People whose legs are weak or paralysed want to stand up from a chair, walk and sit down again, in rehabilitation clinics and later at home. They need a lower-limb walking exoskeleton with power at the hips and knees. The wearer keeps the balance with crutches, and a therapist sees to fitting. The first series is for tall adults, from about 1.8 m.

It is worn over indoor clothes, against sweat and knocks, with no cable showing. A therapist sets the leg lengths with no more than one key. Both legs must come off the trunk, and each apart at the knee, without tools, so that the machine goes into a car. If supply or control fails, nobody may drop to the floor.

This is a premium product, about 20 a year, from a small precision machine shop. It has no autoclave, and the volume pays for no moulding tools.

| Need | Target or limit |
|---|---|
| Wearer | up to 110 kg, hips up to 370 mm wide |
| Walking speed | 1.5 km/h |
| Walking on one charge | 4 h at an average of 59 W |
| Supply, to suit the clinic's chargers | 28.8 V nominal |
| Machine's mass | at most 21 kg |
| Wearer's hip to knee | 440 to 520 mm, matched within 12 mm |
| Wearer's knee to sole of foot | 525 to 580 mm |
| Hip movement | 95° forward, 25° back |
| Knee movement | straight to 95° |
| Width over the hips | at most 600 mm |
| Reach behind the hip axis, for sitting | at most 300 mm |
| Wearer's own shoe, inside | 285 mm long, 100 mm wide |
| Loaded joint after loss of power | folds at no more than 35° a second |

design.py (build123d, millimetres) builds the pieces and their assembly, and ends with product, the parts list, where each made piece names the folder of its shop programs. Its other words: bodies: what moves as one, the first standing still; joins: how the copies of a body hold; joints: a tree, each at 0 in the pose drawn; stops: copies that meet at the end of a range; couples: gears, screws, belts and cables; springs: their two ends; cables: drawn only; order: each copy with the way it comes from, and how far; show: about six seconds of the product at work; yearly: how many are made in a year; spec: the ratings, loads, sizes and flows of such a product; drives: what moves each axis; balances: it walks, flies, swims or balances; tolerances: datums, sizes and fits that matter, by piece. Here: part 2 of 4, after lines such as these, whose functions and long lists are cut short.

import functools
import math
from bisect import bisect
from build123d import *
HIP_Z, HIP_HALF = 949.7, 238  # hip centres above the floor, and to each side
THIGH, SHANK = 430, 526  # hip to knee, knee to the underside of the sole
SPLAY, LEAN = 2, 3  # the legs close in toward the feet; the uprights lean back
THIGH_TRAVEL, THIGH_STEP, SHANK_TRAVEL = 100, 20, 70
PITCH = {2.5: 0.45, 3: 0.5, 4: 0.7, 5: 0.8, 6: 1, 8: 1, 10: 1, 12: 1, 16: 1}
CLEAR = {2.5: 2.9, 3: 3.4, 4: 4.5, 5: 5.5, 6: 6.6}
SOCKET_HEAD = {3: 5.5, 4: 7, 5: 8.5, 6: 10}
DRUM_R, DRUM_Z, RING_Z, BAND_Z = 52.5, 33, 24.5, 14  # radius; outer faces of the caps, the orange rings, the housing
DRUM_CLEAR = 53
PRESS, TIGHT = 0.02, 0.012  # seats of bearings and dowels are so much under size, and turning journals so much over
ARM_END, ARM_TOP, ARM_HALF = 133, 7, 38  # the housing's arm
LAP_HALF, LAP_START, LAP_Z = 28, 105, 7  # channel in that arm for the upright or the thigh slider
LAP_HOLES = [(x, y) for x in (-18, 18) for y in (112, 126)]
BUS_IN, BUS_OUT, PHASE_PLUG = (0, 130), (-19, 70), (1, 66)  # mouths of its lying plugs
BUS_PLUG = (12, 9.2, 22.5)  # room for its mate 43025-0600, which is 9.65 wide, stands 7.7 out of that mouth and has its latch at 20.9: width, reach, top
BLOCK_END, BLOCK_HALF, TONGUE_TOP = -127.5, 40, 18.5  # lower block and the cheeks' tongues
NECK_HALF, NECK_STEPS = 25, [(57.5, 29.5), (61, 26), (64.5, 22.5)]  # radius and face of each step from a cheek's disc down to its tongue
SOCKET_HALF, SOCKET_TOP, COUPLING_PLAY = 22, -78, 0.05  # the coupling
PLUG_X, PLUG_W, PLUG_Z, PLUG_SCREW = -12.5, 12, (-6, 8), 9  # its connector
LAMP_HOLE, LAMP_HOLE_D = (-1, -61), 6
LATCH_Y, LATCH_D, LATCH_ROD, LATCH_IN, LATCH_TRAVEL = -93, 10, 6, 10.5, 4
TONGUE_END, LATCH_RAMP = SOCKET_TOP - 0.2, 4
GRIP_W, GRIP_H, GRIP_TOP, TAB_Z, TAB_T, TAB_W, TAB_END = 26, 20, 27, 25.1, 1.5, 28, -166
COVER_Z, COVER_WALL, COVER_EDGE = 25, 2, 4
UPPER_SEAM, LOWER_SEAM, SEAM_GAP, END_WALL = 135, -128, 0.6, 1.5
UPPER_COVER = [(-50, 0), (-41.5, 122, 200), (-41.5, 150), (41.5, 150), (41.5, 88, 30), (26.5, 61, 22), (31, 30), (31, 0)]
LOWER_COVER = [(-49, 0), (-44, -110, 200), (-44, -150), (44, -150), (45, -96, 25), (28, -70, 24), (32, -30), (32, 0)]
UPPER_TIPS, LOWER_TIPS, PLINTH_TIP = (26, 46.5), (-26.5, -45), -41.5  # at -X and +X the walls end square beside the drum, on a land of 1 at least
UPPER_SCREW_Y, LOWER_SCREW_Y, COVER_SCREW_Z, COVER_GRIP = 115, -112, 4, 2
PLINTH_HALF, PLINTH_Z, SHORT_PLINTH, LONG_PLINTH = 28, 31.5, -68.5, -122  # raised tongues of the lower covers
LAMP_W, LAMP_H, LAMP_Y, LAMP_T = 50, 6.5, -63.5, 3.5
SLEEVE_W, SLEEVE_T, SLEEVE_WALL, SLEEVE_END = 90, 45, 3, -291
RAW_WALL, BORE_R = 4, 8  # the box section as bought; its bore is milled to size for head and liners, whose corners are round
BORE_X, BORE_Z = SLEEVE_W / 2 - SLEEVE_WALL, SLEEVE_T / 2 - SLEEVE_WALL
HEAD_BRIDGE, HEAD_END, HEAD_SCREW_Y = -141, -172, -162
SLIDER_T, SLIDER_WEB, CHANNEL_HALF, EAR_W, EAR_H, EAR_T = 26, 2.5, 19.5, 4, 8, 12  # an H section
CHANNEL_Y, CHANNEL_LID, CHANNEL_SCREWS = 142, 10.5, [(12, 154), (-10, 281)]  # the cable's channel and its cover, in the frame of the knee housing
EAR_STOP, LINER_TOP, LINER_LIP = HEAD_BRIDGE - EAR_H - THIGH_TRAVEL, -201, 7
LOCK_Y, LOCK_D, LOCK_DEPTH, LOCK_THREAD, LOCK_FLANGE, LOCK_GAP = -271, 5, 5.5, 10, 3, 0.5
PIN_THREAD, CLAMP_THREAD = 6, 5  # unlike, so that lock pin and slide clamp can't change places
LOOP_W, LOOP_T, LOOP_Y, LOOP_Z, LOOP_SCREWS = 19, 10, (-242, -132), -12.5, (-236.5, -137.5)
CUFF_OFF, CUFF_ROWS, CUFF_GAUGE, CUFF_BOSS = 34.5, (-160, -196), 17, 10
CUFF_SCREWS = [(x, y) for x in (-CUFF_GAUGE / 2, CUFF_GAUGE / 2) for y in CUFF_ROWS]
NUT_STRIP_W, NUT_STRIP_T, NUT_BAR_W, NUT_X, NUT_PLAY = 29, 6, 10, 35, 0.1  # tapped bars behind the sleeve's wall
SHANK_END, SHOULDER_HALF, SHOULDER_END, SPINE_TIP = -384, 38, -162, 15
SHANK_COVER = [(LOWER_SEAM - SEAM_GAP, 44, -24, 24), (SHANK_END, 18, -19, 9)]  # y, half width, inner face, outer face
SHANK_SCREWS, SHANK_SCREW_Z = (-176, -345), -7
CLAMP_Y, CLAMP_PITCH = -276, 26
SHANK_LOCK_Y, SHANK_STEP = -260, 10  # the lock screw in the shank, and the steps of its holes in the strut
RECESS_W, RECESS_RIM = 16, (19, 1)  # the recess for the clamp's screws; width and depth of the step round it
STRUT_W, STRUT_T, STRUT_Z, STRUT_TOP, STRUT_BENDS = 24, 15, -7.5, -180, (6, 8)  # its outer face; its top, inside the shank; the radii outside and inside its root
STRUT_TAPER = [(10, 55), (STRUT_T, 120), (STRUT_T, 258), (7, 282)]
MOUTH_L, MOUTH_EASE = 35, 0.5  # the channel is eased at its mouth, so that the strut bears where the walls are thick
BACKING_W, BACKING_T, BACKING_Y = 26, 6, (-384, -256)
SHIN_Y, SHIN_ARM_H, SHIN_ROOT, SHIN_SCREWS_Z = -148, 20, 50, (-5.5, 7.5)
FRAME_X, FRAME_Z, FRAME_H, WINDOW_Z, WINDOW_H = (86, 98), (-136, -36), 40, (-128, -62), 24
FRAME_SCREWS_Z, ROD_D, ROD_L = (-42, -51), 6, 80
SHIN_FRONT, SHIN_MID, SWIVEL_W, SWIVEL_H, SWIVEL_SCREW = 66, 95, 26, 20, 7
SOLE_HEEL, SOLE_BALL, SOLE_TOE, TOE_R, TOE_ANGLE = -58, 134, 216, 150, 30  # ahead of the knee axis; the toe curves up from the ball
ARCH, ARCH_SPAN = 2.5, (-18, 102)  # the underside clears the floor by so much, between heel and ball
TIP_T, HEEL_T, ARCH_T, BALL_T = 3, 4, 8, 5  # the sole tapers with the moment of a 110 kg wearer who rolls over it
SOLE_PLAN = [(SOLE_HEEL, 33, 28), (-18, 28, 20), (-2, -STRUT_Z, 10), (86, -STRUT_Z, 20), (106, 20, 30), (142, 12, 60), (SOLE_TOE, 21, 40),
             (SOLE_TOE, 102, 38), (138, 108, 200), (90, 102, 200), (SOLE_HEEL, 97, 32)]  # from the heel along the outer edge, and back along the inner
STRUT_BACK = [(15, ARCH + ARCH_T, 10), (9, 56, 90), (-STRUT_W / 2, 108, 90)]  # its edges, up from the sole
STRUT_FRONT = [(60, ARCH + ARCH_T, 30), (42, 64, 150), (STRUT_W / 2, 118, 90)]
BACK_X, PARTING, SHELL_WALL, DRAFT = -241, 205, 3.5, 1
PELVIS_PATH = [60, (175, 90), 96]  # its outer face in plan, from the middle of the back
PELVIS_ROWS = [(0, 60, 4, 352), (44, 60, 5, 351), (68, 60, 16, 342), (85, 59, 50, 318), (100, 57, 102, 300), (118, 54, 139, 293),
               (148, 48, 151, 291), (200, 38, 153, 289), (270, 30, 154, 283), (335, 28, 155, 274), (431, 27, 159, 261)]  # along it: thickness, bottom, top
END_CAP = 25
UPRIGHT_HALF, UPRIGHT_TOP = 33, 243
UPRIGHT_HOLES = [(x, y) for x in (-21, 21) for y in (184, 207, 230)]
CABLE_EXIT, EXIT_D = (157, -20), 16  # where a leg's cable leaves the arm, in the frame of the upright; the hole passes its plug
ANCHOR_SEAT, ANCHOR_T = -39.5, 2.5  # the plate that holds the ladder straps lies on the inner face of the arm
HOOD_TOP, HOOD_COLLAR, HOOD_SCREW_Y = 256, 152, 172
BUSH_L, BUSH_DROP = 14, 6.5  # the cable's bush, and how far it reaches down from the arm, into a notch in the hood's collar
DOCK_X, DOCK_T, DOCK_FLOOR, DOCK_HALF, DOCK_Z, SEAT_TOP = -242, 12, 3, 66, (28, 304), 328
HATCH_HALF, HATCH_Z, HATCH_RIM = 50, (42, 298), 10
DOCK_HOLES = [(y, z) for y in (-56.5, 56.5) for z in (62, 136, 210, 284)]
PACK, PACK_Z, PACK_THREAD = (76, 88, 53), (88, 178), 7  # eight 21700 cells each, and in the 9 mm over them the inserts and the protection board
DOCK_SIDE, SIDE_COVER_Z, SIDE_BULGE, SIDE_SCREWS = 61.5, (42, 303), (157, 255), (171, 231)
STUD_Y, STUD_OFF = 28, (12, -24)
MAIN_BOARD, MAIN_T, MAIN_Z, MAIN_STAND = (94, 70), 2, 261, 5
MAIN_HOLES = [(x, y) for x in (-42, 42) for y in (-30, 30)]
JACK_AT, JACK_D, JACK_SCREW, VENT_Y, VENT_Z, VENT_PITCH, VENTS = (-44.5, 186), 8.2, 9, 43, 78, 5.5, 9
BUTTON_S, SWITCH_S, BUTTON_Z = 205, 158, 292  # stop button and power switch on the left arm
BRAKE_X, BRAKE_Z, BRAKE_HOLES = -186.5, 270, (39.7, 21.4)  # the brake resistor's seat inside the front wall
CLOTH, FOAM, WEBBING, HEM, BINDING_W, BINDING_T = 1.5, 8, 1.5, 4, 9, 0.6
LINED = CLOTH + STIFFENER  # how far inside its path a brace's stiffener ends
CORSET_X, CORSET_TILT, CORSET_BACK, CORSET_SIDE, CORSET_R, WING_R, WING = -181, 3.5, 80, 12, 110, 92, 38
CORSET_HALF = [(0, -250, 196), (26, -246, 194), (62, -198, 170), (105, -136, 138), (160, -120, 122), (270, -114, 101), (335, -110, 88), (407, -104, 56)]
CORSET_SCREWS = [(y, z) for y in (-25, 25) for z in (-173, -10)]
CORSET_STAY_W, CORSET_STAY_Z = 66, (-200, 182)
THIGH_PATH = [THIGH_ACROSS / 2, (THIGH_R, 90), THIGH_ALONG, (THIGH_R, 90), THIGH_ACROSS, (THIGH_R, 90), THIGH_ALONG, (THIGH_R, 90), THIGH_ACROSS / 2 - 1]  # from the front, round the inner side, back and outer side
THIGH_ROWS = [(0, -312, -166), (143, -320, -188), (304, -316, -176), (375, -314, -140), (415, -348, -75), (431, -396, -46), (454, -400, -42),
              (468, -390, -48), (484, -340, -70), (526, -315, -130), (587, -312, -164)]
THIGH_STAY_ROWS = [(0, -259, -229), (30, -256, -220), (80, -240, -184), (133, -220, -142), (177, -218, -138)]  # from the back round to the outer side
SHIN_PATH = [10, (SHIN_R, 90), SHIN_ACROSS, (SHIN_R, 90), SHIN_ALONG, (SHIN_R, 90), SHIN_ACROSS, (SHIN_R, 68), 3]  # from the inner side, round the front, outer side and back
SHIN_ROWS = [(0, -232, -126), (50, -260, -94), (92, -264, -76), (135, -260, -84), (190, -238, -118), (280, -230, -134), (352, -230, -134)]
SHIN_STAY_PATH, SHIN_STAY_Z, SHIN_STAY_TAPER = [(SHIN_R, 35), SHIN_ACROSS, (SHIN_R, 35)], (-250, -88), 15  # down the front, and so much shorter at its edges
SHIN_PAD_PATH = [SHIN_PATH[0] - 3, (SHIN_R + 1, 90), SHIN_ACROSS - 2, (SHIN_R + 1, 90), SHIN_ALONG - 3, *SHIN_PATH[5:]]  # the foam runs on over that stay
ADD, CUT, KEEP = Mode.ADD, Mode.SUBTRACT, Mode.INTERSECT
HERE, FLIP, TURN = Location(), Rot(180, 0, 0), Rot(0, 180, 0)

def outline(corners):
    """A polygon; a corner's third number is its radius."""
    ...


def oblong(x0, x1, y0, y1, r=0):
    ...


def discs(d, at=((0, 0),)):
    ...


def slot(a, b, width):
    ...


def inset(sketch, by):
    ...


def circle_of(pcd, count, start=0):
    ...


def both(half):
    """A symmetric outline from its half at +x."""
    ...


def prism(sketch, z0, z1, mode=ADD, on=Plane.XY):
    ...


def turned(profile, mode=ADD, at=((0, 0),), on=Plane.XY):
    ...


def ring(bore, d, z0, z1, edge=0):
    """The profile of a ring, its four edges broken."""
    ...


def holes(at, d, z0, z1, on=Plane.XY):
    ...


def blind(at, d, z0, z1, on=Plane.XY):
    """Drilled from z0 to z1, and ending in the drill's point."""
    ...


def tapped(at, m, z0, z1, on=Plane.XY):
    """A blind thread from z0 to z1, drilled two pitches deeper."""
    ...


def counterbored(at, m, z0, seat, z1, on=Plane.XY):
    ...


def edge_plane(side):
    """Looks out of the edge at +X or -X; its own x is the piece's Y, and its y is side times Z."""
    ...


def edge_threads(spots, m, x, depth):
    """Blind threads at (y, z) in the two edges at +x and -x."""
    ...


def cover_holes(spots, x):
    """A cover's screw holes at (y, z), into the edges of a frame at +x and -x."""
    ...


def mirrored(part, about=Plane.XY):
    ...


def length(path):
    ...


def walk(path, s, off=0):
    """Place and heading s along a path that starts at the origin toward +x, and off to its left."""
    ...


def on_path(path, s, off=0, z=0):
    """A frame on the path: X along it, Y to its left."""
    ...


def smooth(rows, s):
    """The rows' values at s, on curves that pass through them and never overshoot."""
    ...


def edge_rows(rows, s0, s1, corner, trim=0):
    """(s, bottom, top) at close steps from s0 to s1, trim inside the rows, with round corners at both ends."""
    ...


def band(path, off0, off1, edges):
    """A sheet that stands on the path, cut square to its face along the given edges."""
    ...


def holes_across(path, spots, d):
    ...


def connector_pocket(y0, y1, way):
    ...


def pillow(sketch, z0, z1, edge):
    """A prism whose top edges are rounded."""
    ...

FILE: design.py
def square_tips(tips, z0):
    """Cuts back the ends at -X and +X, which would run out against the drum in a feather edge."""
    for side, y in zip((-1, 1), tips):
        prism(oblong(0, side * DRUM_CLEAR, 0, y), z0, DRUM_Z, CUT)


def half_shell(corners, seam, frame_half, screw_y):
    with BuildPart() as shell:
        add(pillow(outline(corners), 0.1, COVER_Z, COVER_EDGE))
        add(pillow(inset(outline(corners), COVER_WALL), -1, COVER_Z - COVER_WALL, COVER_EDGE - COVER_WALL), mode=CUT)
        for side in (1, -1):
            prism(oblong(side * frame_half, side * (frame_half + 3), screw_y - 5, screw_y + 5), 0.1, 2 * COVER_SCREW_Z)
        cover_holes([(screw_y, COVER_SCREW_Z)], frame_half)
        prism(oblong(-60, 60, math.copysign(10, seam), seam), -1, COVER_Z + 1, KEEP)
    return shell.part


@functools.cache
def arm_cover():
    """Its end wall closes the arm round the tongue that is bolted in it."""
    half = UPPER_COVER[3][0] - 1
    with BuildPart() as cover:
        add(half_shell(UPPER_COVER, UPPER_SEAM, ARM_HALF, UPPER_SCREW_Y))
        prism(outline([(-half, 0.1), (half, 0.1), (half, COVER_Z - 1, 3), (-half, COVER_Z - 1, 3)]), -UPPER_SEAM, END_WALL - UPPER_SEAM, on=Plane.XZ)
        prism(oblong(-LAP_HALF - 0.3, LAP_HALF + 0.3, ARM_END, UPPER_SEAM), 0, LAP_Z + 0.3, CUT)
        prism(discs(2 * DRUM_CLEAR), 0, DRUM_Z, CUT)
        prism(discs(2 * DRUM_CLEAR + 1.5), 0, BAND_Z, CUT)
        square_tips(UPPER_TIPS, 0)
    return cover.part


def bus_plug_room():
    """In the frame of a joint housing.."""
    (x, y), (wide, reach, top) = BUS_IN, BUS_PLUG
    prism(oblong(x - wide / 2, x + wide / 2, y, y + reach), 0, top, CUT)


def make_arm_cover_a():
    with BuildPart() as cover:
        add(arm_cover())
        bus_plug_room()
    return cover.part


def make_arm_cover_b():
    return mirrored(arm_cover())


def lower_cover(plinth_end):
    """With the raised tongue that flares into the drum cap."""
    plinth = outline([(-48, -17), (-PLINTH_HALF, -54, 30), (-PLINTH_HALF, plinth_end, 4), (PLINTH_HALF, plinth_end, 4), (PLINTH_HALF, -60, 60), (PLINTH_HALF + 3, -17)])
    with BuildPart() as cover:
        add(half_shell(LOWER_COVER, LOWER_SEAM, BLOCK_HALF, LOWER_SCREW_Y))
        add(pillow(plinth, COVER_Z - COVER_WALL + 0.5, PLINTH_Z, 1.5))
        for r, top in NECK_STEPS:
            prism(oblong(1.5 - PLINTH_HALF, PLINTH_HALF - 1.5, -70, 0) & discs(2 * r + 1.5), BAND_Z, top + 0.5, CUT)
        prism(discs(2 * DRUM_CLEAR), 0, DRUM_Z, CUT)
        square_tips(LOWER_TIPS, 0)
        square_tips([PLINTH_TIP], COVER_Z)
    return cover.part


@functools.cache
def make_latch_cover_a():
    with BuildPart() as cover:
        add(lower_cover(SHORT_PLINTH))
        prism(oblong(-LAMP_W / 2 - 0.2, LAMP_W / 2 + 0.2, LAMP_Y - LAMP_H / 2 - 0.2, LAMP_Y + LAMP_H / 2 + 0.2, 1), PLINTH_Z - LAMP_T, DRUM_Z, CUT)
        prism(slot((LAMP_HOLE[0], -DRUM_CLEAR), (LAMP_HOLE[0], LAMP_Y), LAMP_HOLE_D - 0.5), TONGUE_TOP, PLINTH_Z - LAMP_T, CUT)  # its lead and plug
        for end, top in ((-59, 28.3), (-64, 26.5)):  # room for the bus where it leaves the drum
            prism(oblong(PLUG_X - 3.5, PLUG_X + 3.5, end, -40), TONGUE_TOP, top, CUT)
        prism(oblong(-GRIP_W / 2 - 0.4, GRIP_W / 2 + 0.4, LATCH_Y - GRIP_H / 2 - 0.4, LATCH_Y + GRIP_H / 2 + 0.4, 2.9), TONGUE_TOP, DRUM_Z, CUT)
    return cover.part


def make_latch_cover_b():
    return mirrored(make_latch_cover_a())


@functools.cache
def make_inner_cover_a():
    with BuildPart() as cover:
        add(lower_cover(LONG_PLINTH))
        prism(oblong(2.5 - PLINTH_HALF, PLINTH_HALF - 2.5, LONG_PLINTH + 2.5, -20, 2), TONGUE_TOP, PLINTH_Z - 1.3, CUT)
    return cover.part


def make_inner_cover_b():
    return mirrored(make_inner_cover_a())


# ======================================================================================== Thigh


def coupling_tongue():
    """Slides into the lower block."""
    half, z = SOCKET_HALF - COUPLING_PLAY, BAND_Z - COUPLING_PLAY
    with BuildPart() as tongue:
        prism(outline(both([(half, BLOCK_END - 1), (half, TONGUE_END, 5)])), -z, z)
        for side in (1, -1):
            prism(outline([(TONGUE_END, side * (z - LATCH_RAMP)), (TONGUE_END, side * z), (TONGUE_END - LATCH_RAMP, side * z)]), -half, half, CUT, edge_plane(1))
        prism(slot((0, LATCH_Y), (0, SOCKET_TOP + 5), LATCH_ROD + 0.5), -z, z, CUT)
        for side in (1, -1):
            holes([(0, LATCH_Y)], LATCH_D + 0.1, side * (LATCH_IN - 0.5), side * z)
    return tongue.part


def shoulder_reliefs():
    """Let the cutter out of the corners between tongue and shoulder."""
    for side in (1, -1):
        prism(slot((side * (SOCKET_HALF - COUPLING_PLAY + 3.2), BLOCK_END), (side * (SOCKET_HALF - COUPLING_PLAY + 3.2), BLOCK_END + 5), 6.4), -SLEEVE_T, SLEEVE_T, CUT)


LOOP_SEAT, LOOP_TAP = SLEEVE_W / 2 + 7, 8  # where the heads of a strap loop's screws bear, and the length of their threads


def make_thigh_head():
    """The plug in the top of the sleeve."""
    x, z, leg = BORE_X - 0.05, BORE_Z - 0.05, LAP_HALF + EAR_W + 1
    with BuildPart() as head:
        prism(outline(both([(leg, HEAD_BRIDGE, 4.2), (leg, HEAD_END, 1), (x, HEAD_END, 2), (x, BLOCK_END)])), -z, z)
        prism(oblong(-x - 1, x + 1, BLOCK_END - 3.2, 0), BAND_Z - COUPLING_PLAY, z, CUT)
        prism(oblong(-x - 1, x + 1, BLOCK_END - 3.2, 0), -z, COUPLING_PLAY - BAND_Z, CUT)
        add(coupling_tongue())
        prism(oblong(-x, x, -z, z, BORE_R), 0, -HEAD_END, KEEP, Plane.XZ)
        shoulder_reliefs()
        connector_pocket(HEAD_BRIDGE - 5, SOCKET_TOP + 5, -1)
        prism(oblong(3, 18, -124, -104, 4.2), -BAND_Z, BAND_Z, CUT)  # lightening
        edge_threads([(LOOP_SCREWS[1], v) for v in (-LOOP_Z, LOOP_Z)], 4, x, LOOP_TAP)
        for side in (1, -1):
            holes([(HEAD_SCREW_Y, 0)], 5, leg, x, edge_plane(side))
    return head.part


def sleeve_bore():
    return oblong(-BORE_X, BORE_X, -BORE_Z, BORE_Z, BORE_R + 0.1)


def make_thigh_sleeve():
    top, x, z = LOWER_SEAM - SEAM_GAP, SLEEVE_W / 2, SLEEVE_T / 2
    with BuildPart() as sleeve:
        prism(oblong(-x, x, -z, z, SLEEVE_WALL) - oblong(RAW_WALL - x, x - RAW_WALL, RAW_WALL - z, z - RAW_WALL), -top, -SLEEVE_END, on=Plane.XZ)
        prism(sleeve_bore(), -top, -SLEEVE_END, CUT, Plane.XZ)
        for side in (1, -1):
            holes([(y, side * LOOP_Z) for y in LOOP_SCREWS], CLEAR[4], x - RAW_WALL, x, edge_plane(side))
            holes([(HEAD_SCREW_Y, 0)], CLEAR[5], BORE_X, x, edge_plane(side))
            holes([(LOCK_Y, 0)], LOCK_THREAD + 0.5, BORE_X, x, edge_plane(side))
        holes(CUFF_SCREWS, CLEAR[5], -z, -BORE_Z)
    return sleeve.part


def make_nut_strip():
    """Inside the sleeve, for the cuff's screws.."""
    with BuildPart() as strip:
        prism(oblong(-NUT_STRIP_W / 2, NUT_STRIP_W / 2, CUFF_ROWS[1] - 8, CUFF_ROWS[0] + 8, 4), -BORE_Z, NUT_STRIP_T - BORE_Z)
        holes(CUFF_SCREWS, 5, -BORE_Z, NUT_STRIP_T - BORE_Z)
    return strip.part


def lap_tongue(top):
    """The end that is bolted into a joint housing, in that housing's frame."""
    return oblong(0.05 - LAP_HALF, LAP_HALF - 0.05, LAP_START, top + 10, 5) & oblong(-50, 50, 0, top)


LOCK_HOLES = [(THIGH + LOCK_Y + step, 0) for step in range(0, THIGH_TRAVEL + 1, THIGH_STEP)]


def make_thigh_slider():
    """In the frame of the knee housing. Its ears end the travel."""
    top, half, shoulder = THIGH + HEAD_BRIDGE, LAP_HALF - 0.05, UPPER_SEAM + SEAM_GAP
    with BuildPart() as slider:
        prism(lap_tongue(shoulder), -LAP_Z, LAP_Z)
        prism(oblong(-half, half, shoulder, top), -SLIDER_T / 2, SLIDER_T / 2)
        prism(outline(both([(half + EAR_W, top - EAR_H), (half + EAR_W, top, 3.5)])), -EAR_T / 2, EAR_T / 2)
        prism(discs(6.4, [(side * (half + 1.2), top - EAR_H - 3.2) for side in (1, -1)]), -SLIDER_T, SLIDER_T, CUT)  # reliefs under the ears
        for side in (1, -1):
            prism(oblong(-CHANNEL_HALF, CHANNEL_HALF, CHANNEL_Y, top + 10, 6.2), *sorted((side * SLIDER_WEB / 2, side * SLIDER_T)), CUT)
        prism(oblong(-CHANNEL_HALF, CHANNEL_HALF, shoulder - 1, CHANNEL_Y + 10), LAP_Z, SLIDER_T, CUT)  # room for the plug
        holes(LAP_HOLES, 6, -LAP_Z, LAP_Z)
        holes(CHANNEL_SCREWS, 2.5, -SLIDER_WEB / 2, SLIDER_WEB / 2)
        blind(LOCK_HOLES, LOCK_D, half, half - LOCK_DEPTH - 1, edge_plane(-1))
    return slider.part


CHANNEL_SEAT = 8 - SLIDER_WEB / 2  # the heads of the cover's screws bear here


def make_slider_cover():
    """Closes the cable's channel, and rises over the leads behind the plug. Its ticks show where the lock pin finds a hole.."""
    x, y0, y1, wall, half = CHANNEL_HALF - 0.25, UPPER_SEAM + SEAM_GAP, THIGH + HEAD_BRIDGE - 0.5, 1.5, BUS_PLUG[0] / 2
    hump = lambda less: outline([(y0 - less, CHANNEL_LID - wall - less), (y0 - less, BORE_Z - 0.4 - less), (y0 + 10, BORE_Z - 0.4 - less, 6), (y0 + 30 - less, CHANNEL_LID - less), (y0 + 30 - less, CHANNEL_LID - wall - less)])
    with BuildPart() as cover:
        prism(oblong(-x, x, y0, y1), CHANNEL_LID - wall, CHANNEL_LID)
        prism(hump(0), -half - wall, half + wall, on=Plane.YZ)
        prism(hump(wall), -half, half, CUT, Plane.YZ)
        bus_plug_room()
        prism(discs(8, CHANNEL_SCREWS), SLIDER_WEB / 2, CHANNEL_LID)
        holes(CHANNEL_SCREWS, CLEAR[2.5], 0, CHANNEL_LID)
        holes(CHANNEL_SCREWS, 5.2, CHANNEL_SEAT, CHANNEL_LID)
        for step in range(THIGH_STEP, THIGH_TRAVEL + 1, THIGH_STEP):
            prism(oblong(-x, -9, THIGH + SLEEVE_END + step - 0.8, THIGH + SLEEVE_END + step), CHANNEL_LID - 0.4, CHANNEL_LID, CUT)
    return cover.part


LOCK_END, LOCK_TAP, THUMB_THREAD = LAP_HALF + 0.5, 12, 10  # inner end of a boss and its threaded length; a thumb screw's, with its relief


def liner_section():
    z = BORE_Z - 0.05
    return outline([(LAP_HALF - LINER_LIP, -z), (BORE_X, -z, BORE_R), (BORE_X, z, BORE_R), (LAP_HALF - LINER_LIP, z)])


def make_slide_liner():
    """Guides one edge of the slider, and its groove ends the ear's travel. A groove across its back holds the nut bar of a strap loop.."""
    y, half, edge = LOOP_SCREWS[0], NUT_BAR_W / 2 + NUT_PLAY, edge_plane(1)
    with BuildPart() as liner:
        prism(liner_section(), -LINER_TOP, -SLEEVE_END, on=Plane.XZ)
        prism(oblong(SLEEVE_END - 1, LINER_TOP + 1, -SLIDER_T / 2 - 0.05, SLIDER_T / 2 + 0.05), 0, LAP_HALF, CUT, edge)
        prism(oblong(EAR_STOP, LINER_TOP + 5, -EAR_T / 2 - 0.5, EAR_T / 2 + 0.5, 2.1), 0, LAP_HALF + EAR_W + 0.5, CUT, edge)
        prism(oblong(EAR_STOP, EAR_STOP + 4.2, -EAR_T / 2 - 2.6, EAR_T / 2 + 2.6, 2.05), 0, LAP_HALF + EAR_W + 0.5, CUT, edge)  # lets the cutter out of the stop's corners
        prism(oblong(NUT_X - NUT_PLAY, BORE_X, y - half, y + half), -BORE_Z, BORE_Z, CUT)
        holes([(LOCK_Y, 0)], LOCK_THREAD, LAP_HALF, BORE_X, edge)
    return liner.part


NUT_BAR_HOLES = [(LOOP_SCREWS[0], z) for z in (-LOOP_Z, LOOP_Z)]


def make_nut_bar():
    """Shut in between liner and sleeve, so that a strap loop's screw can't push it back."""
    y = LOOP_SCREWS[0]
    with BuildPart() as bar:
        prism(liner_section() & oblong(NUT_X, SLEEVE_W, -SLEEVE_T, SLEEVE_T), -y - NUT_BAR_W / 2, -y + NUT_BAR_W / 2, on=Plane.XZ)
        holes(NUT_BAR_HOLES, 4, NUT_X, BORE_X, edge_plane(1))
    return bar.part


def make_lock_boss(m=PIN_THREAD):
    """The orange boss on the sleeve's edge, a threaded insert that holds its liner; Z = 0 is the sleeve's face."""
    r, end, bore = LOCK_THREAD / 2, LOCK_END - SLEEVE_W / 2, (m - PITCH[m]) / 2
    with BuildPart() as boss:
        turned([(bore, end), (r - 0.7, end), (r, end + 0.7), (r, -2), (r - 0.8, -2), (r - 0.8, 0), (9, 0), (9, 1.5), (7.5, LOCK_FLANGE), (m / 2, LOCK_FLANGE), (m / 2, LOCK_FLANGE - LOCK_TAP), (bore, LOCK_FLANGE - LOCK_TAP)])
        for side in (1, -1):
            prism(oblong(-10, 10, side * 7, side * 10), 0, LOCK_FLANGE, CUT)  # spanner flats
    return boss.part


def thumb_screw(m, tip, z, cone):
    """Z = 0 is the sleeve's face, and the head starts at z."""
    r, relief = (m - PITCH[m]) / 2 - 0.04, m / 2 - 0.7 * PITCH[m]
    with BuildPart() as screw:
        turned([(0, tip), (r - 0.6 * cone, tip), (r, tip + cone), (r, z - THUMB_THREAD - 0.6), (m / 2, z - THUMB_THREAD), (m / 2, z - 2), (relief, z - 2), (relief, z), (5, z), (5, z + 5), (4.5, z + 5.5), (0, z + 5.5)])
    return screw.part


def make_lock_pin():
    """Its coned tip finds one of the holes in the slider's front edge, and its head tightens on the boss."""
    return thumb_screw(PIN_THREAD, LAP_HALF - LOCK_DEPTH - SLEEVE_W / 2, LOCK_FLANGE, 1.8)


def make_slide_clamp():
    """Its tip presses on the slider's rear edge, and takes up the play; its head stays clear of the boss."""
    return thumb_screw(CLAMP_THREAD, LAP_HALF - 0.05 - SLEEVE_W / 2, LOCK_FLANGE + LOCK_GAP, 0.5)


def make_strap_loop():
    x0, x1, (y0, y1) = SLEEVE_W / 2, SLEEVE_W / 2 + LOOP_W, LOOP_Y
    with BuildPart() as loop:
        prism(outline([(x0, y0 - 13), (x0 + 2, y0 - 13, 1), (x0 + 4, y0, 4), (x1, y0, 11), (x1, y1, 11), (x0, y1)]), -LOOP_T / 2, LOOP_T / 2)
        prism(slot((x0 + 9, y0 + 15), (x0 + 9, y1 - 15), 8), -LOOP_T, LOOP_T, CUT)
        counterbored([(y, 0) for y in LOOP_SCREWS], 4, x1, LOOP_SEAT, x0, edge_plane(1))
    return loop.part


def make_cuff_spacer():
    """Z = 0 is the cuff's cover. Its bosses pass through cover and shell, so that the screws clamp the stay on metal.."""
    half = (CUFF_GAUGE + CUFF_BOSS) / 2
    with BuildPart() as spacer:
        prism(oblong(-half, half, CUFF_ROWS[1] - 8, CUFF_ROWS[0] + 8, 4), 0, CUFF_OFF - SLEEVE_T / 2)
        prism(oblong(4 - half, half - 4, CUFF_ROWS[1] + 7, CUFF_ROWS[0] - 7, 4), 0, CUFF_OFF, CUT)
        prism(discs(CUFF_BOSS - 0.4, CUFF_SCREWS), -LINED, 0)
        holes(CUFF_SCREWS, CLEAR[5], -CUFF_OFF, CUFF_OFF)
    return spacer.part


# ======================================================================================== Shank and foot

SPINE = both([(SHOULDER_HALF, BLOCK_END), (SHOULDER_HALF, SHOULDER_END, 30), (SPINE_TIP, SHANK_END + 1, 2)])
CLAMP_SLOT = ((0, CLAMP_Y), (0, CLAMP_Y - CLAMP_PITCH - SHANK_TRAVEL))
RECESS = ((0, SHANK_LOCK_Y), CLAMP_SLOT[1])  # in the cover, round the lock screw too
CLAMP_HOLES = [(0, CLAMP_Y), (0, CLAMP_Y - CLAMP_PITCH)]


def spine_half(y):
    return SPINE_TIP + (SHOULDER_HALF - SPINE_TIP) * (y - SHANK_END - 1) / (SHOULDER_END - SHANK_END - 1)


def make_shank_spine():
    z, channel = BAND_Z - COUPLING_PLAY, STRUT_W / 2 + 0.15
    with BuildPart() as spine:
        prism(outline(SPINE), -z, z)
        prism(oblong(-50, 50, SHANK_END, SHOULDER_END - 4), 0, z, CUT)
        add(coupling_tongue())
        shoulder_reliefs()
        prism(oblong(-channel, channel, SHANK_END - 10, STRUT_TOP, 4.2), -z, STRUT_Z, CUT)  # the strut's channel
        prism(oblong(-channel - MOUTH_EASE, channel + MOUTH_EASE, SHANK_END - 10, SHANK_END + MOUTH_L, 4.2), -z, STRUT_Z, CUT)
        prism(slot(*CLAMP_SLOT, CLEAR[6]), -z, z, CUT)
        holes([(0, SHANK_LOCK_Y)], 6, -z, z)
        prism(outline(both([(15, -106, 6.5), (15, -131, 6.5), (22, -138, 6.5), (22, -159, 6.5)])), -z, z, CUT)  # lightening
        prism(outline(both([(26, -174, 6.5), (18, -246, 6.5)])), -z, z, CUT)
        edge_threads([(SHIN_Y, v) for v in SHIN_SCREWS_Z], 5, SHOULDER_HALF, 10)
        for y in SHANK_SCREWS:
            edge_threads([(y, SHANK_SCREW_Z + 1.5)], 2.5, spine_half(y) + 0.2, 7.2)
    return spine.part


def tapered(rows, wall):
    """The shank's cover, or the room inside it."""
    with BuildPart() as body:
        loft([Plane.XZ.offset(-y) * oblong(wall - half, half - wall, z0 + wall, z1 - wall, COVER_EDGE - wall) for y, half, z0, z1 in rows])
    return body.part

@functools.cache
def make_shank_cover_right():
    with BuildPart() as cover:
        add(tapered(SHANK_COVER, 0))
        with BuildPart(mode=CUT):  # the room, less the pads under the screws and the walls of the clamp's recess
            add(tapered(SHANK_COVER, COVER_WALL))
            for y in SHANK_SCREWS:
                prism(oblong(-50, 50, y - 5, y + 5) - outline(SPINE), SHANK_SCREW_Z - 3.5, 0, CUT)
            prism(slot(*RECESS, RECESS_W + 2 * COVER_WALL + 1), 0.3, COVER_Z, CUT)
        prism(slot(*RECESS, RECESS_W), 0, COVER_Z, CUT)
        with BuildPart(mode=CUT):  # the step round it, which runs out at the cover's end
            prism(slot(RECESS[0], (0, RECESS[1][1] - 2), RECESS_RIM[0]), 0, COVER_Z)
            add(tapered(SHANK_COVER, RECESS_RIM[1]), mode=CUT)
        prism(oblong(-STRUT_W / 2 - 0.5, STRUT_W / 2 + 0.5, SHANK_END - 5, SHANK_END + 2, 1), 0, COVER_Z, CUT)  # notch over the strut
        for side in (1, -1):  # a rib along each side of the backing plate
            prism(oblong(side * (BACKING_W / 2 + 0.5), side * (BACKING_W / 2 + 2.3), SHANK_END, BACKING_Y[1] - 2), STRUT_Z - STRUT_T - BACKING_T, SHANK_COVER[1][2] + 0.5)
        prism(oblong(-BACKING_W / 2 - 0.5, BACKING_W / 2 + 0.5, SHANK_END - 10, BACKING_Y[1] + 1, 3), -COVER_Z, -BAND_Z, CUT)
        prism(oblong(SHIN_Y - SHIN_ARM_H / 2 - 0.5, SHIN_Y + SHIN_ARM_H / 2 + 0.5, -BAND_Z - 6, BAND_Z + 0.5, 1), SHOULDER_HALF - 2, SHIN_ROOT, CUT, edge_plane(1))
        for y in SHANK_SCREWS:
            cover_holes([(y, SHANK_SCREW_Z + 1.5)], spine_half(y))
    return cover.part


def make_shank_cover_left():
    return mirrored(make_shank_cover_right(), Plane.YZ)


def make_backing_plate():
    top = STRUT_Z - STRUT_T
    with BuildPart() as plate:
        prism(oblong(-BACKING_W / 2, BACKING_W / 2, *BACKING_Y, 3), top - BACKING_T, top)
        holes(CLAMP_HOLES, 6, top - BACKING_T, top)
    return plate.part


# It has X forward, Y inboard and Z up, from the floor under the knee.
INSTEP, TOE_CORNER = ARCH + ARCH_T, SOLE_BALL + TOE_R * math.tan(math.radians(TOE_ANGLE / 2))
TOE_RISE = (SOLE_TOE - TOE_CORNER) * math.tan(math.radians(TOE_ANGLE))
STRUT_HOLES = [(x, SHANK + y) for x, y in CLAMP_HOLES] + [(0, SHANK + SHANK_LOCK_Y + step) for step in range(0, SHANK_TRAVEL + 1, SHANK_STEP)]
STRUT_FACE = [(t - STRUT_Z, z) for t, z in STRUT_TAPER]  # its inner face, upward


@functools.cache
def make_foot_right():
    (back, front), (outside, inside), wide = ARCH_SPAN, STRUT_BENDS, max(corner[1] for corner in SOLE_PLAN)
    top, y0, y1 = SHANK + STRUT_TOP, -STRUT_Z, STRUT_T - STRUT_Z
    under = [(SOLE_HEEL, 0), (back - 18, 0, 80), (back, ARCH, 80), (front, ARCH, 80), (front + 20, 0, 80), (TOE_CORNER, 0, TOE_R), (SOLE_TOE, TOE_RISE)]
    heel = [(SOLE_HEEL, TIP_T), (back - 18, HEEL_T, 80), (back + 12, INSTEP, 60)]
    forefoot = [(front - 10, INSTEP, 80), (SOLE_BALL - 6, BALL_T, 80), (TOE_CORNER, BALL_T, TOE_R), (SOLE_TOE, TOE_RISE + TIP_T)]
    with BuildPart() as foot:
        prism(outline(heel + STRUT_BACK + [(-STRUT_W / 2, top, 3), (STRUT_W / 2, top, 3)] + STRUT_FRONT[::-1] + forefoot + under[::-1]), -wide, -y0, on=Plane.XZ)
        prism(outline([(STRUT_FACE[0][0], INSTEP, inside), *STRUT_FACE, (STRUT_FACE[-1][0], top), (wide, top), (wide, INSTEP)]), back, front, CUT, Plane.YZ)  # room for the wearer's foot
        prism(oblong(SOLE_HEEL - 1, SOLE_TOE + 1, 0, wide + 1) - outline(SOLE_PLAN), 0, TOE_RISE + TIP_T + 1, CUT)
        prism(oblong(0, y0 + outside, 0, ARCH + outside) - oblong(y0, wide, ARCH, top, outside), back, front, CUT, Plane.YZ)  # the round outside its root
        holes(STRUT_HOLES, CLEAR[6], -y1, -y0, Plane.XZ)
    return foot.part


def make_foot_left():
    return mirrored(make_foot_right(), Plane.XZ)


# ---- Shin bracket: X forward, Z outward, Y = 0 at its middle

ARM_RECESS, ARM_RECESS_Z = (SHIN_ROOT + 5, SHIN_ROOT + 17, -6, 6), -13.5


def make_shin_arm():
    x1, z = FRAME_X[0], BAND_Z - COUPLING_PLAY
    plan = [(SHOULDER_HALF, z, 1), (SHIN_ROOT, z, 3), (SHIN_ROOT, -11, 3.2), (x1, -11, 20), (x1, FRAME_SCREWS_Z[1] - 6, 2), (x1 - 10, FRAME_SCREWS_Z[1] - 6, 2), (x1 - 10, -21, 10), (45, -21, 2), (SHOULDER_HALF, -z, 1)]  # a gusset behind its neck
    with BuildPart() as arm:
        prism(outline(plan), -SHIN_ARM_H / 2, SHIN_ARM_H / 2, on=Plane.XZ)
        holes([(0, v) for v in SHIN_SCREWS_Z], CLEAR[5], SHOULDER_HALF, SHIN_ROOT + 4, edge_plane(1))
        holes([(0, v) for v in SHIN_SCREWS_Z], SOCKET_HEAD[5] + 0.5, SHIN_ROOT - 4, SHIN_ROOT + 4, edge_plane(1))
        holes([(0, v) for v in FRAME_SCREWS_Z], CLEAR[4], x1 - 10, x1, edge_plane(1))
        prism(oblong(*ARM_RECESS, 3.2), ARM_RECESS_Z, 0, CUT)
    return arm.part


ROD_X = sum(FRAME_X) / 2
SWIVEL_NOSE, NOSE_W, SWIVEL_TAP = SHIN_FRONT - LINED, 24, 10


def make_shin_frame():
    with BuildPart() as frame:
        prism(oblong(-FRAME_H / 2, FRAME_H / 2, *FRAME_Z), *FRAME_X, on=edge_plane(1))
        chamfer(frame.edges().filter_by(Axis.X), 4)
        prism(oblong(-WINDOW_H / 2, WINDOW_H / 2, *WINDOW_Z, 4.2), *FRAME_X, CUT, edge_plane(1))
        prism(oblong(-WINDOW_H / 2 - 3, WINDOW_H / 2 + 3, WINDOW_Z[0] - 3, FRAME_Z[1] - 5, 5), FRAME_X[1] - 1.5, FRAME_X[1], CUT, edge_plane(1))
        holes([(0, v) for v in FRAME_SCREWS_Z], 4, *FRAME_X, edge_plane(1))
        blind([(ROD_X, 0)], ROD_D - PRESS, FRAME_Z[0], FRAME_Z[0] + ROD_L + 0.5)
    return frame.part


def make_shin_swivel():
    """The orange block that slides and tilts on the rod; a set screw holds it. Its nose passes through cover and shell, so that the screws clamp the stay on metal."""
    half = [(SWIVEL_NOSE, SWIVEL_H / 2, 0.5), (SHIN_FRONT, SWIVEL_H / 2), (FRAME_X[1] + 2, 8, 5)]
    with BuildPart() as swivel:
        prism(outline(half + [(x, -y, *r) for x, y, *r in reversed(half)]), -SWIVEL_W / 2, SWIVEL_W / 2)
        for side in (1, -1):
            prism(oblong(SWIVEL_NOSE, SHIN_FRONT + 0.5, side * NOSE_W / 2, side * SWIVEL_W), -SWIVEL_H, SWIVEL_H, CUT, Plane.XZ)
        holes([(ROD_X, 0)], ROD_D + 0.03, -SWIVEL_W, SWIVEL_W)
        holes([(0, 0)], 4, ROD_X, FRAME_X[1] + 2, edge_plane(1))
        tapped([(0, -SWIVEL_SCREW), (0, SWIVEL_SCREW)], 4, SWIVEL_NOSE, SWIVEL_NOSE + SWIVEL_TAP, edge_plane(1))
    return swivel.part


# ======================================================================================== Pelvis


def leg_frame(side):
    """At the hip, about the middle between the hips: X forward, Y up, Z along the axis toward the right. Side -1 is the right."""
    return Pos(0, side * HIP_HALF, 0) * Rot(-side * SPLAY, 0, 0) * Rot(90, 0, 0)


def upright_frame(side):
    """The hip's upper arm, with Z outward."""
    return leg_frame(side) * Rot(0, 0, LEAN) * (TURN if side > 0 else HERE)


def pelvis_frame(s):
    """On the outer face at s from the middle of the back, the left arm at plus: X inward, Y up."""
    x, y, heading = walk(PELVIS_PATH, abs(s))
    side = math.copysign(1, s)
    return Plane((BACK_X + y, side * x, 0), (math.cos(heading), -side * math.sin(heading), 0), (-side * math.sin(heading), -math.cos(heading), 0))


def pelvis_section(s, wall=0):
    (thick, z0, z1), before, after = (smooth(PELVIS_ROWS, min(abs(s + d), PELVIS_ROWS[-1][0])) for d in (0, -5, 5))
    z0, z1 = z0 + wall * math.hypot(1, (after[1] - before[1]) / 10), z1 - wall * math.hypot(1, (after[2] - before[2]) / 10)
    lean = math.tan(math.radians(DRAFT))
    front = math.tan(math.radians(CORSET_TILT))  # the lower back leans with the corset
    up, down, r = z1 - PARTING, PARTING - z0, 0.36 * thick - wall
    corners = [(wall, PARTING), (wall + lean * down, z0, r), (thick - wall - front * down, z0, r), (thick - wall, PARTING), (thick - wall - lean * up, z1, r), (wall + lean * up, z1, r)]
    return pelvis_frame(s) * outline(corners)


@functools.cache
def pelvis_body(wall=0):
    """The outer body, or with a wall the room inside it."""
    end, steps, run = PELVIS_ROWS[-1][0], [0], 0
    for s in range(1, end):
        run += math.hypot(1, 0.4 * (smooth(PELVIS_ROWS, s)[1] - smooth(PELVIS_ROWS, s - 1)[1]))
        if run > 19 and s < end - 10:
            steps, run = steps + [s], 0
    steps.append(end + 2 * bool(wall))
    with BuildPart() as body:
        loft([pelvis_section(s, wall) for s in [-s for s in steps[:0:-1]] + steps])
    return body.part


BACK = Plane((0, 0, 0), (0, -1, 0), (-1, 0, 0))  # looks out of the back
CORSET = Pos(CORSET_X, 0, PARTING) * Rot(0, CORSET_TILT, 0)
CORSET_FACE = Plane(CORSET * Plane.YZ.location)
PAD = [(-41, 172, 8), (-42, PARTING), (-41, 240, 8), (19, 240, 8), (20, PARTING), (19, 172, 8)]  # the seat of an upright in XZ
ANCHOR_PAD = [(-44, 173, 6), (-45, PARTING), (-44, 240, 6), (-21, 240, 6), (-20, PARTING), (-21, 173, 6)]  # the seat of a strap anchor
POST_HOLES = {side: [(x, y) for x, y in UPRIGHT_HOLES if x * side < 0] for side in (1, -1)}  # the front row; that of the other side is the rear row, which also holds the anchor
POST_SEAT, POST_SINK = -36.2, 19  # the faces of the upright's countersunk screws; the countersink's size in the air above them
POST_MOUTH = POST_SEAT - POST_SINK / 2 + 1.12 * 6


def dock_outline(z0, z1, half=DOCK_HALF, corners=(14, 14)):
    """Narrows from the parting by the casting's draft."""
    lean = math.tan(math.radians(DRAFT))
    return outline(both([(half - lean * (PARTING - z0), z0, corners[0]), (half, PARTING), (half - lean * (z1 - PARTING), z1, corners[1])]))


def seat_outline():
    return dock_outline(DOCK_Z[0], SEAT_TOP, corners=(14, 22))


def button_spot(s=BUTTON_S):
    spot = pelvis_frame(s).from_local_coords((smooth(PELVIS_ROWS, s)[0] / 2, 0, 0))
    return spot.X, spot.Y


def pelvis_seats():
    """The faces that carry the dock, the two switches, the uprights and the strap anchors."""
    with BuildPart() as seats:
        prism(seat_outline(), -DOCK_X - 20, -DOCK_X, on=BACK)
        turned([(0, BUTTON_Z - 16), (13, BUTTON_Z - 16), (12, BUTTON_Z, 1.5), (0, BUTTON_Z)], at=[button_spot()])
        turned([(0, BUTTON_Z - 8), (10, BUTTON_Z - 8), (9.5, BUTTON_Z, 1.5), (0, BUTTON_Z)], at=[button_spot(SWITCH_S)])
        for side in (1, -1):
            with BuildPart():
                prism(outline(PAD), -side * (HIP_HALF - 5), -side * (HIP_HALF + 5), on=Plane.XZ)
                split(bisect_by=Plane(upright_frame(side)).offset(-LAP_Z), keep=Keep.BOTTOM)
            with BuildPart():
                prism(outline(ANCHOR_PAD), -side * (HIP_HALF - 38), -side * (HIP_HALF - 27), on=Plane.XZ)
                split(bisect_by=Plane(upright_frame(side)).offset(ANCHOR_SEAT), keep=Keep.TOP)
    return seats.part


BRAKE_PAD = (-28, 28, BRAKE_Z - 16, BRAKE_Z + 16)
BRAKE_SCREWS = [(side * BRAKE_HOLES[0] / 2, BRAKE_Z + side * BRAKE_HOLES[1] / 2) for side in (1, -1)]


def pelvis_room(stock=0):
    """What the core forms: the room, less the rim round the hatch and the bosses.."""
    with BuildPart() as room:
        add(pelvis_body(SHELL_WALL))
        with BuildPart(mode=CUT):
            prism(dock_outline(DOCK_Z[0] + 2, SEAT_TOP - 22, DOCK_HALF - 2), -DOCK_X - HATCH_RIM, -DOCK_X, on=BACK)
            prism(discs(13, CORSET_SCREWS), -9, 1, on=CORSET_FACE)
            prism(discs(22, [button_spot()]), BUTTON_Z - 11, BUTTON_Z)
            prism(discs(18, [button_spot(SWITCH_S)]), BUTTON_Z - 8, BUTTON_Z)
            prism(oblong(*BRAKE_PAD, 5), -CORSET_X, stock - BRAKE_X, on=BACK)
            for side in (1, -1):
                prism(discs(14, UPRIGHT_HOLES), -45, 0, on=Plane(upright_frame(side)))
    return room.part


def hatch():
    return dock_outline(*HATCH_Z, HATCH_HALF + 1, (8, 8))


def cable_exit(side):
    """Where the leg's cable leaves the underside of the arm."""
    return (upright_frame(side) * Pos(0, *CABLE_EXIT)).position


def make_pelvis_shell():
    with BuildPart() as shell:
        add(pelvis_body())
        add(pelvis_seats())
        add(pelvis_room(), mode=CUT)
        with BuildPart(mode=CUT):  # the hatch and all holes
            prism(hatch(), -DOCK_X - HATCH_RIM - 1, -DOCK_X, on=BACK)
            prism(discs(4, DOCK_HOLES), -DOCK_X - HATCH_RIM - 0.5, -DOCK_X, on=BACK)
            prism(discs(5, CORSET_SCREWS), -9.5, 1, on=CORSET_FACE)
            prism(discs(16, [button_spot()]), BUTTON_Z - 12, BUTTON_Z)
            prism(discs(12, [button_spot(SWITCH_S)]), BUTTON_Z - 9, BUTTON_Z)
            prism(discs(3, BRAKE_SCREWS), -CORSET_X, -BRAKE_X, on=BACK)
            for side in (1, -1):
                turned([(0, POST_MOUTH), (POST_SINK / 2, POST_MOUTH), (CLEAR[6] / 2, POST_MOUTH + (POST_SINK - CLEAR[6]) / 2), (CLEAR[6] / 2, 0), (0, 0)], at=POST_HOLES[side], on=Plane(upright_frame(side)))
                prism(discs(CLEAR[6], POST_HOLES[-side]), ANCHOR_SEAT - 1, 0, on=Plane(upright_frame(side)))
                spot = cable_exit(side)
                prism(discs(EXIT_D, [(spot.X, spot.Y)]), spot.Z - 5, spot.Z + 12)
    return shell.part


@functools.cache
def make_end_cap_left():
    end = PELVIS_ROWS[-1][0]
    face = pelvis_frame(end)
    thick, z0, z1 = PELVIS_ROWS[-1][1:]
    tip = face.origin.X
    side_view = outline([(tip, z0 - 1), (tip + END_CAP, z0, 16), (tip + END_CAP, z1, 16), (tip, z1 + 1)])
    with BuildPart() as cap:
        prism(side_view, -face.origin.Y - 0.5, -face.origin.Y + thick + 0.5, on=Plane.XZ)
        fillet([e for e in cap.edges().filter_by(Plane.XZ) if e.center().X > tip + 1], 7)
        extrude(pelvis_section(end, SHELL_WALL + 0.4), 7, dir=(-1, 0, 0))
        extrude(Pos(-8, 0, 0) * pelvis_section(end, SHELL_WALL + 2.4), 8 + END_CAP - 7, dir=(1, 0, 0), mode=CUT)
    return cap.part


def make_end_cap_right():
    return mirrored(make_end_cap_left(), Plane.XZ)


def make_hip_upright():
    """In the frame of the hip housing."""
    with BuildPart() as plate:
        prism(outline(both([(LAP_HALF - 0.05, LAP_START, 5), (LAP_HALF - 0.05, 140, 20), (UPRIGHT_HALF, 155, 20), (UPRIGHT_HALF, UPRIGHT_TOP, 12)])), -LAP_Z, LAP_Z)
        prism(oblong(-12, 12, 138, 232, 7), -LAP_Z, LAP_Z, CUT)  # the cable's way
        holes(LAP_HOLES + UPRIGHT_HOLES, 6, -LAP_Z, LAP_Z)
        edge_threads([(HOOD_SCREW_Y, 0)], 2.5, UPRIGHT_HALF, 7)
    return plate.part


def make_cable_bush():
    """Slit, so that it goes on over the cable.."""
    with BuildPart() as bush:
        turned(ring(8, EXIT_D - 0.05, 0, BUSH_L, 0.3))
        prism(oblong(0, EXIT_D, -0.2, 0.2), 0, BUSH_L, CUT)
    return bush.part


def hood_body(wall):
    y0, y1 = UPPER_SEAM + SEAM_GAP - wall, HOOD_TOP - wall
    with BuildPart() as body:
        prism(outline(both([(41.5 - wall, y0), (38 - wall, y1, 15 - wall)])), wall - COVER_Z, COVER_Z)
        with BuildSketch(Plane.YZ):  # the outer face falls away toward the top
            with BuildLine():
                ThreePointArc((y0 - 2, COVER_Z - wall - 0.1), (200, 22.5 - wall), (y1 + 2, 16 - wall))
                Polyline((y1 + 2, 16 - wall), (y1 + 2, 40), (y0 - 2, 40), (y0 - 2, COVER_Z - wall - 0.1))
            make_face()
        extrude(amount=50, both=True, mode=CUT)
        fillet([e for e in body.edges() if e.center().Y > y0 + 1 and e.bounding_box().size.Z < 20], COVER_EDGE - wall + (0.5 if wall else 1))
    return body.part


def make_upright_hood():
    with BuildPart() as hood:
        add(hood_body(0))
        with BuildPart(mode=CUT):
            add(hood_body(COVER_WALL))
            for side in (1, -1):
                prism(oblong(side * UPRIGHT_HALF, side * 50, HOOD_SCREW_Y - 5, HOOD_SCREW_Y + 5), -5, 5, CUT)
        prism(oblong(-50, 50, HOOD_COLLAR, HOOD_TOP + 1), -COVER_Z - 1, 0.4 - LAP_Z, CUT)  # room for the pelvis arm
        prism(oblong(-EXIT_D / 2 - 1, EXIT_D / 2 + 1, HOOD_COLLAR - 2.5, HOOD_COLLAR + 1), -COVER_Z - 1, -10, CUT)  # and for the cable's bush
        cover_holes([(HOOD_SCREW_Y, 0)], UPRIGHT_HALF)
    return hood.part


# ---- Dock: Z = 0 is the seat on the pelvis, Z runs backward, Y up

STUD_HOLES = [(x, z + off) for z, off in zip(PACK_Z, STUD_OFF) for x in (-STUD_Y, STUD_Y)]
FLOOR_Z = DOCK_T - DOCK_FLOOR
JACK_HOLES = [(JACK_AT[0], JACK_AT[1] + v) for v in (-JACK_SCREW, JACK_SCREW)]
SIDE_HOLES = [(y, FLOOR_Z / 2) for y in SIDE_SCREWS]


def make_dock_plate():
    spots = [(x, MAIN_Z + y) for x, y in MAIN_HOLES]
    with BuildPart() as plate:
        add(pillow(dock_outline(*DOCK_Z, corners=(14, 4)), 0, DOCK_T, 3))
        prism(oblong(-HATCH_HALF, HATCH_HALF, *HATCH_Z, 4.2), 0, FLOOR_Z, CUT)
        for x, y in spots:  # lugs for the board
            prism(oblong(x - math.copysign(3.5, x), math.copysign(HATCH_HALF + 4, x), y - 3.5, HATCH_Z[1] + 4 if y > MAIN_Z else y + 3.5, 3), FLOOR_Z - MAIN_STAND, FLOOR_Z)
        prism(oblong(-4, 4, HATCH_Z[1] - 5, DOCK_Z[1] + 5), 0, 4, CUT)  # the antenna's lead
        counterbored(DOCK_HOLES, 4, DOCK_T, DOCK_T - 4.4, 0)
        holes(STUD_HOLES, CLEAR[6], FLOOR_Z, DOCK_T)
        holes([JACK_AT], JACK_D, FLOOR_Z, DOCK_T)
        holes(JACK_HOLES, CLEAR[2.5], FLOOR_Z, DOCK_T)
        for side in (1, -1):
            prism(oblong(side * DOCK_SIDE, side * (DOCK_HALF + 1), 0, SEAT_TOP), 0, FLOOR_Z, CUT)
        edge_threads(SIDE_HOLES, 2.5, DOCK_SIDE, 7)
        for k in range(VENTS):
            prism(slot((VENT_Y - 3, VENT_Z + k * VENT_PITCH), (VENT_Y + 3, VENT_Z + k * VENT_PITCH), 3), FLOOR_Z, DOCK_T, CUT)
        tapped(spots, 3, FLOOR_Z - MAIN_STAND, FLOOR_Z + 0.6)
    return plate.part


def make_dock_side_cover():
    """The dark strip along each edge of the dock plate, which stands out further round its screws."""
    (y0, y1), (a, b), x = SIDE_COVER_Z, SIDE_BULGE, DOCK_HALF
    with BuildPart() as cover:
        prism(outline([(DOCK_SIDE, y0 - 4), (x, y0, 4), (x, a - 8, 8), (x + 3, a, 8), (x + 3, b, 8), (x, b + 8, 8), (x, y1, 2), (DOCK_SIDE, y1)]), 0.2, FLOOR_Z - 0.2)
        cover_holes(SIDE_HOLES, DOCK_SIDE)
    return cover.part


def make_dock_stud():
    """Z = 0 is the plate's face."""
    with BuildPart() as stud:
        turned([(0, -9), (2.3, -9), (3, -8.3), (3, -2), (2.3, -2), (2.3, 0), (7.5, 0), (7.5, 4), (5.5, 4), (5.5, 11), (4, 15), (0, 15)])
        for side in (1, -1):
            prism(oblong(-8, 8, side * 6.5, side * 9), 0, 4, CUT)  # spanner flats
    return stud.part


def make_battery_pack():
    with BuildPart() as pack:
        prism(oblong(-PACK[0] / 2, PACK[0] / 2, -PACK[1] / 2, PACK[1] / 2, 5), FLOOR_Z - PACK[2], FLOOR_Z)
        holes([(x, off) for x in (-STUD_Y, STUD_Y) for off in STUD_OFF], 6, FLOOR_Z - PACK_THREAD, FLOOR_Z)
    return pack.part


def make_main_board():
    with BuildPart() as board:
        prism(oblong(-MAIN_BOARD[0] / 2, MAIN_BOARD[0] / 2, -MAIN_BOARD[1] / 2, MAIN_BOARD[1] / 2, 3), 0, MAIN_T)
        holes(MAIN_HOLES, 3.2, 0, MAIN_T)
    return board.part


def make_charge_socket():
    """Its flange lies behind the plate; Z = 0 is the plate's face."""
    with BuildPart() as jack:
        turned([(0, -17), (4.75, -17), (4.75, -DOCK_FLOOR), (4, -DOCK_FLOOR), (4, 2), (3.2, 2), (3.2, -5), (0, -5)])
        prism(oblong(-5, 5, -JACK_SCREW - 4, JACK_SCREW + 4, 3), -DOCK_FLOOR - 4, -DOCK_FLOOR)
        holes([(0, 0)], 6.4, -5, 0)
        prism(discs(1, circle_of(3.6, 4, 45)), -5, 0.5)
        holes([(0, -JACK_SCREW), (0, JACK_SCREW)], 2.5, -DOCK_FLOOR - 4, -DOCK_FLOOR)
    return jack.part


def make_brake_resistor():
    """Z = 0 is its seat.."""
    x, y = (v / 2 for v in BRAKE_HOLES)
    with BuildPart() as resistor:
        prism(outline([(-7.1, 0), (7.1, 0), (7.1, 14.8, 4), (-7.1, 14.8, 4)]), -24.5, 24.5, on=Plane.YZ)
        prism(discs(2.5, [(0, 7)]), -35, 35, on=Plane.YZ)
        for side in (1, -1):
            prism(oblong(side * (x - 4.6), side * 24.5, 0, side * 14, 1), 0, 2)
        holes([(x, y), (-x, -y)], 3.2, 0, 2)
    return resistor.part


def make_antenna_cap():
    """The bright crown above the dock plate; the radio looks through it."""
    y0 = DOCK_Z[1] + 0.3
    with BuildPart() as cap:
        prism(seat_outline(), 0, DOCK_T)
        prism(outline([(y0, 0), (SEAT_TOP + 1, 0), (SEAT_TOP + 1, 1.5), (y0 + 14, DOCK_T - 1.5, 20), (y0, DOCK_T - 0.2)]), -DOCK_HALF, DOCK_HALF, KEEP, Plane.YZ)
        prism(oblong(-40, 40, y0 - 5, y0 + 14, 3), 0, 6.5, CUT)
    return cap.part


def make_antenna():
    with BuildPart() as strip:
        prism(oblong(-20, 20, DOCK_Z[1] + 4, DOCK_Z[1] + 13, 1), 5.7, 6.5)
    return strip.part


def make_stop_button():
    """16 mm panel switch, in a collar that guards it from a chance knock."""
    with BuildPart() as button:
        turned([(0, -32), (7, -32), (7, -11), (8, -11), (8, 0), (11, 0), (18.5, 5), (18.5, 17), (17, 17), (17, 6), (11, 3), (6, 3), (6, 9), (15, 9), (15, 14, 2), (9, 18), (0, 19)])
    return button.part


def make_power_switch():
    """12 mm panel push-button, sunk in a collar so that only a fingertip reaches it."""
    with BuildPart() as switch:
        turned([(0, -28), (5.25, -28), (5.25, -8), (6, -8), (6, 0), (8, 0), (9, 1), (9, 7, 0.5), (7, 7, 0.5), (6.5, 2), (4.5, 2), (4.5, 3.5, 0.5), (0, 3.5)])
    return switch.part


# ======================================================================================== Braces
# Each is a stiffener with a denim cover sewn on, a foam pad glued in and a bound edge. A brace's frame is that of its path's start.

CORSET_PATH = [WING, (WING_R, 90), CORSET_SIDE, (CORSET_R, 90), CORSET_BACK, (CORSET_R, 90), CORSET_SIDE, (WING_R, 90), WING]  # from the left wing, round the back
CORSET_MID = length(CORSET_PATH) / 2
THIGH_MID, SHIN_MID_S = length(THIGH_PATH[:6]) + THIGH_PATH[6] / 2, length(SHIN_PATH[:2]) + SHIN_PATH[2] / 2
SHIN_STAY_W = length(SHIN_STAY_PATH)
BRACES = {  # path, rows, corner radius, screws as (s, z), their size
    "corset": (CORSET_PATH, [(CORSET_MID - s, a, b) for s, a, b in CORSET_HALF[:0:-1]] + [(CORSET_MID + s, a, b) for s, a, b in CORSET_HALF], 30, [(CORSET_MID + y, z) for y, z in CORSET_SCREWS], 5),
    "thigh": (THIGH_PATH, THIGH_ROWS, 16, [(THIGH_MID + x, z) for x, z in CUFF_SCREWS], 5),
    "shin": (SHIN_PATH, SHIN_ROWS, 22, [(SHIN_MID_S + v, SHIN_Y) for v in (-SWIVEL_SCREW, SWIVEL_SCREW)], 4),
}
STAYS = {  # path, where on the brace that starts, rows, thickness, and that of its own foam where it lies in a window of the pad
    "corset": ([CORSET_STAY_W + 2], CORSET_MID - CORSET_STAY_W / 2 - 1, [(0, *CORSET_STAY_Z), (CORSET_STAY_W + 2, *CORSET_STAY_Z)], 2, 12),
    "thigh": (THIGH_PATH[4:7], length(THIGH_PATH[:4]), THIGH_STAY_ROWS, 4, 4),
    "shin": (SHIN_STAY_PATH, SHIN_MID_S - SHIN_STAY_W / 2, [(k * SHIN_STAY_W / 2, SHIN_STAY_Z[0] + less, SHIN_STAY_Z[1] - less) for k, less in enumerate((SHIN_STAY_TAPER, 0, SHIN_STAY_TAPER))], 2, 0),
}
SHELL_HOLES = {"corset": CLEAR[5], "thigh": CUFF_BOSS}  # in cover and shell; those of a shin pad have a window instead
SWIVEL_WINDOW = [(SHIN_MID_S + side * (NOSE_W + 1) / 2, SHIN_Y - (SWIVEL_H + 1) / 2, SHIN_Y + (SWIVEL_H + 1) / 2) for side in (-1, 1)]


def hemmed(path, rows, corner, hem):
    return edge_rows(rows, 0.5 + hem, length(path) - 0.5 - hem, max(corner - hem, 2), hem)


def brace_cut(brace, layer):
    """Path, offsets, edges, holes and hole size of one layer."""
    path, rows, corner, screws, _ = BRACES[brace]
    off0, off1, hem = {"cover": (0, CLOTH, HEM), "shell": (CLOTH, LINED, HEM + 1), "pad": (LINED, LINED + FOAM, 0)}[layer]
    if (brace, layer) == ("shin", "pad"):  # with room for the screws' heads
        share, middle = length(SHIN_PAD_PATH) / length(path), length(SHIN_PAD_PATH[:2]) + SHIN_PAD_PATH[2] / 2
        return SHIN_PAD_PATH, off0, off1, hemmed(SHIN_PAD_PATH, [(s * share, *z) for s, *z in rows], corner, hem), [(s - SHIN_MID_S + middle, z) for s, z in screws], 9
    return path, off0, off1, hemmed(path, rows, corner, hem), screws if layer != "pad" and brace in SHELL_HOLES else [], SHELL_HOLES.get(brace)


def stay_cut(brace, layer):
    """The same for a stay, the foam over it, and the window for both."""
    (path, start, rows, metal, foam), (screws, m) = STAYS[brace], BRACES[brace][3:]
    screws = [(s - start, z) for s, z in screws]
    if layer == "stay":
        return path, LINED, LINED + metal, hemmed(path, rows, 12, 0.5), screws, CLEAR[m]
    if layer == "pad":
        return path, LINED + metal, LINED + metal + foam, hemmed(path, rows, 12, 0.5), screws if foam < FOAM else [], 11
    return path, LINED - 1, LINED + FOAM + 1, hemmed(path, rows, 12, 0), [], 0


def sheet_on(path, off0, off1, edges, screws=(), d=0):
    with BuildPart() as sheet:
        add(band(path, off0, off1, edges))
        if screws:
            holes_across(path, screws, d)
    return sheet.part


def stay_place(brace):
    return on_path(BRACES[brace][0], STAYS[brace][1])
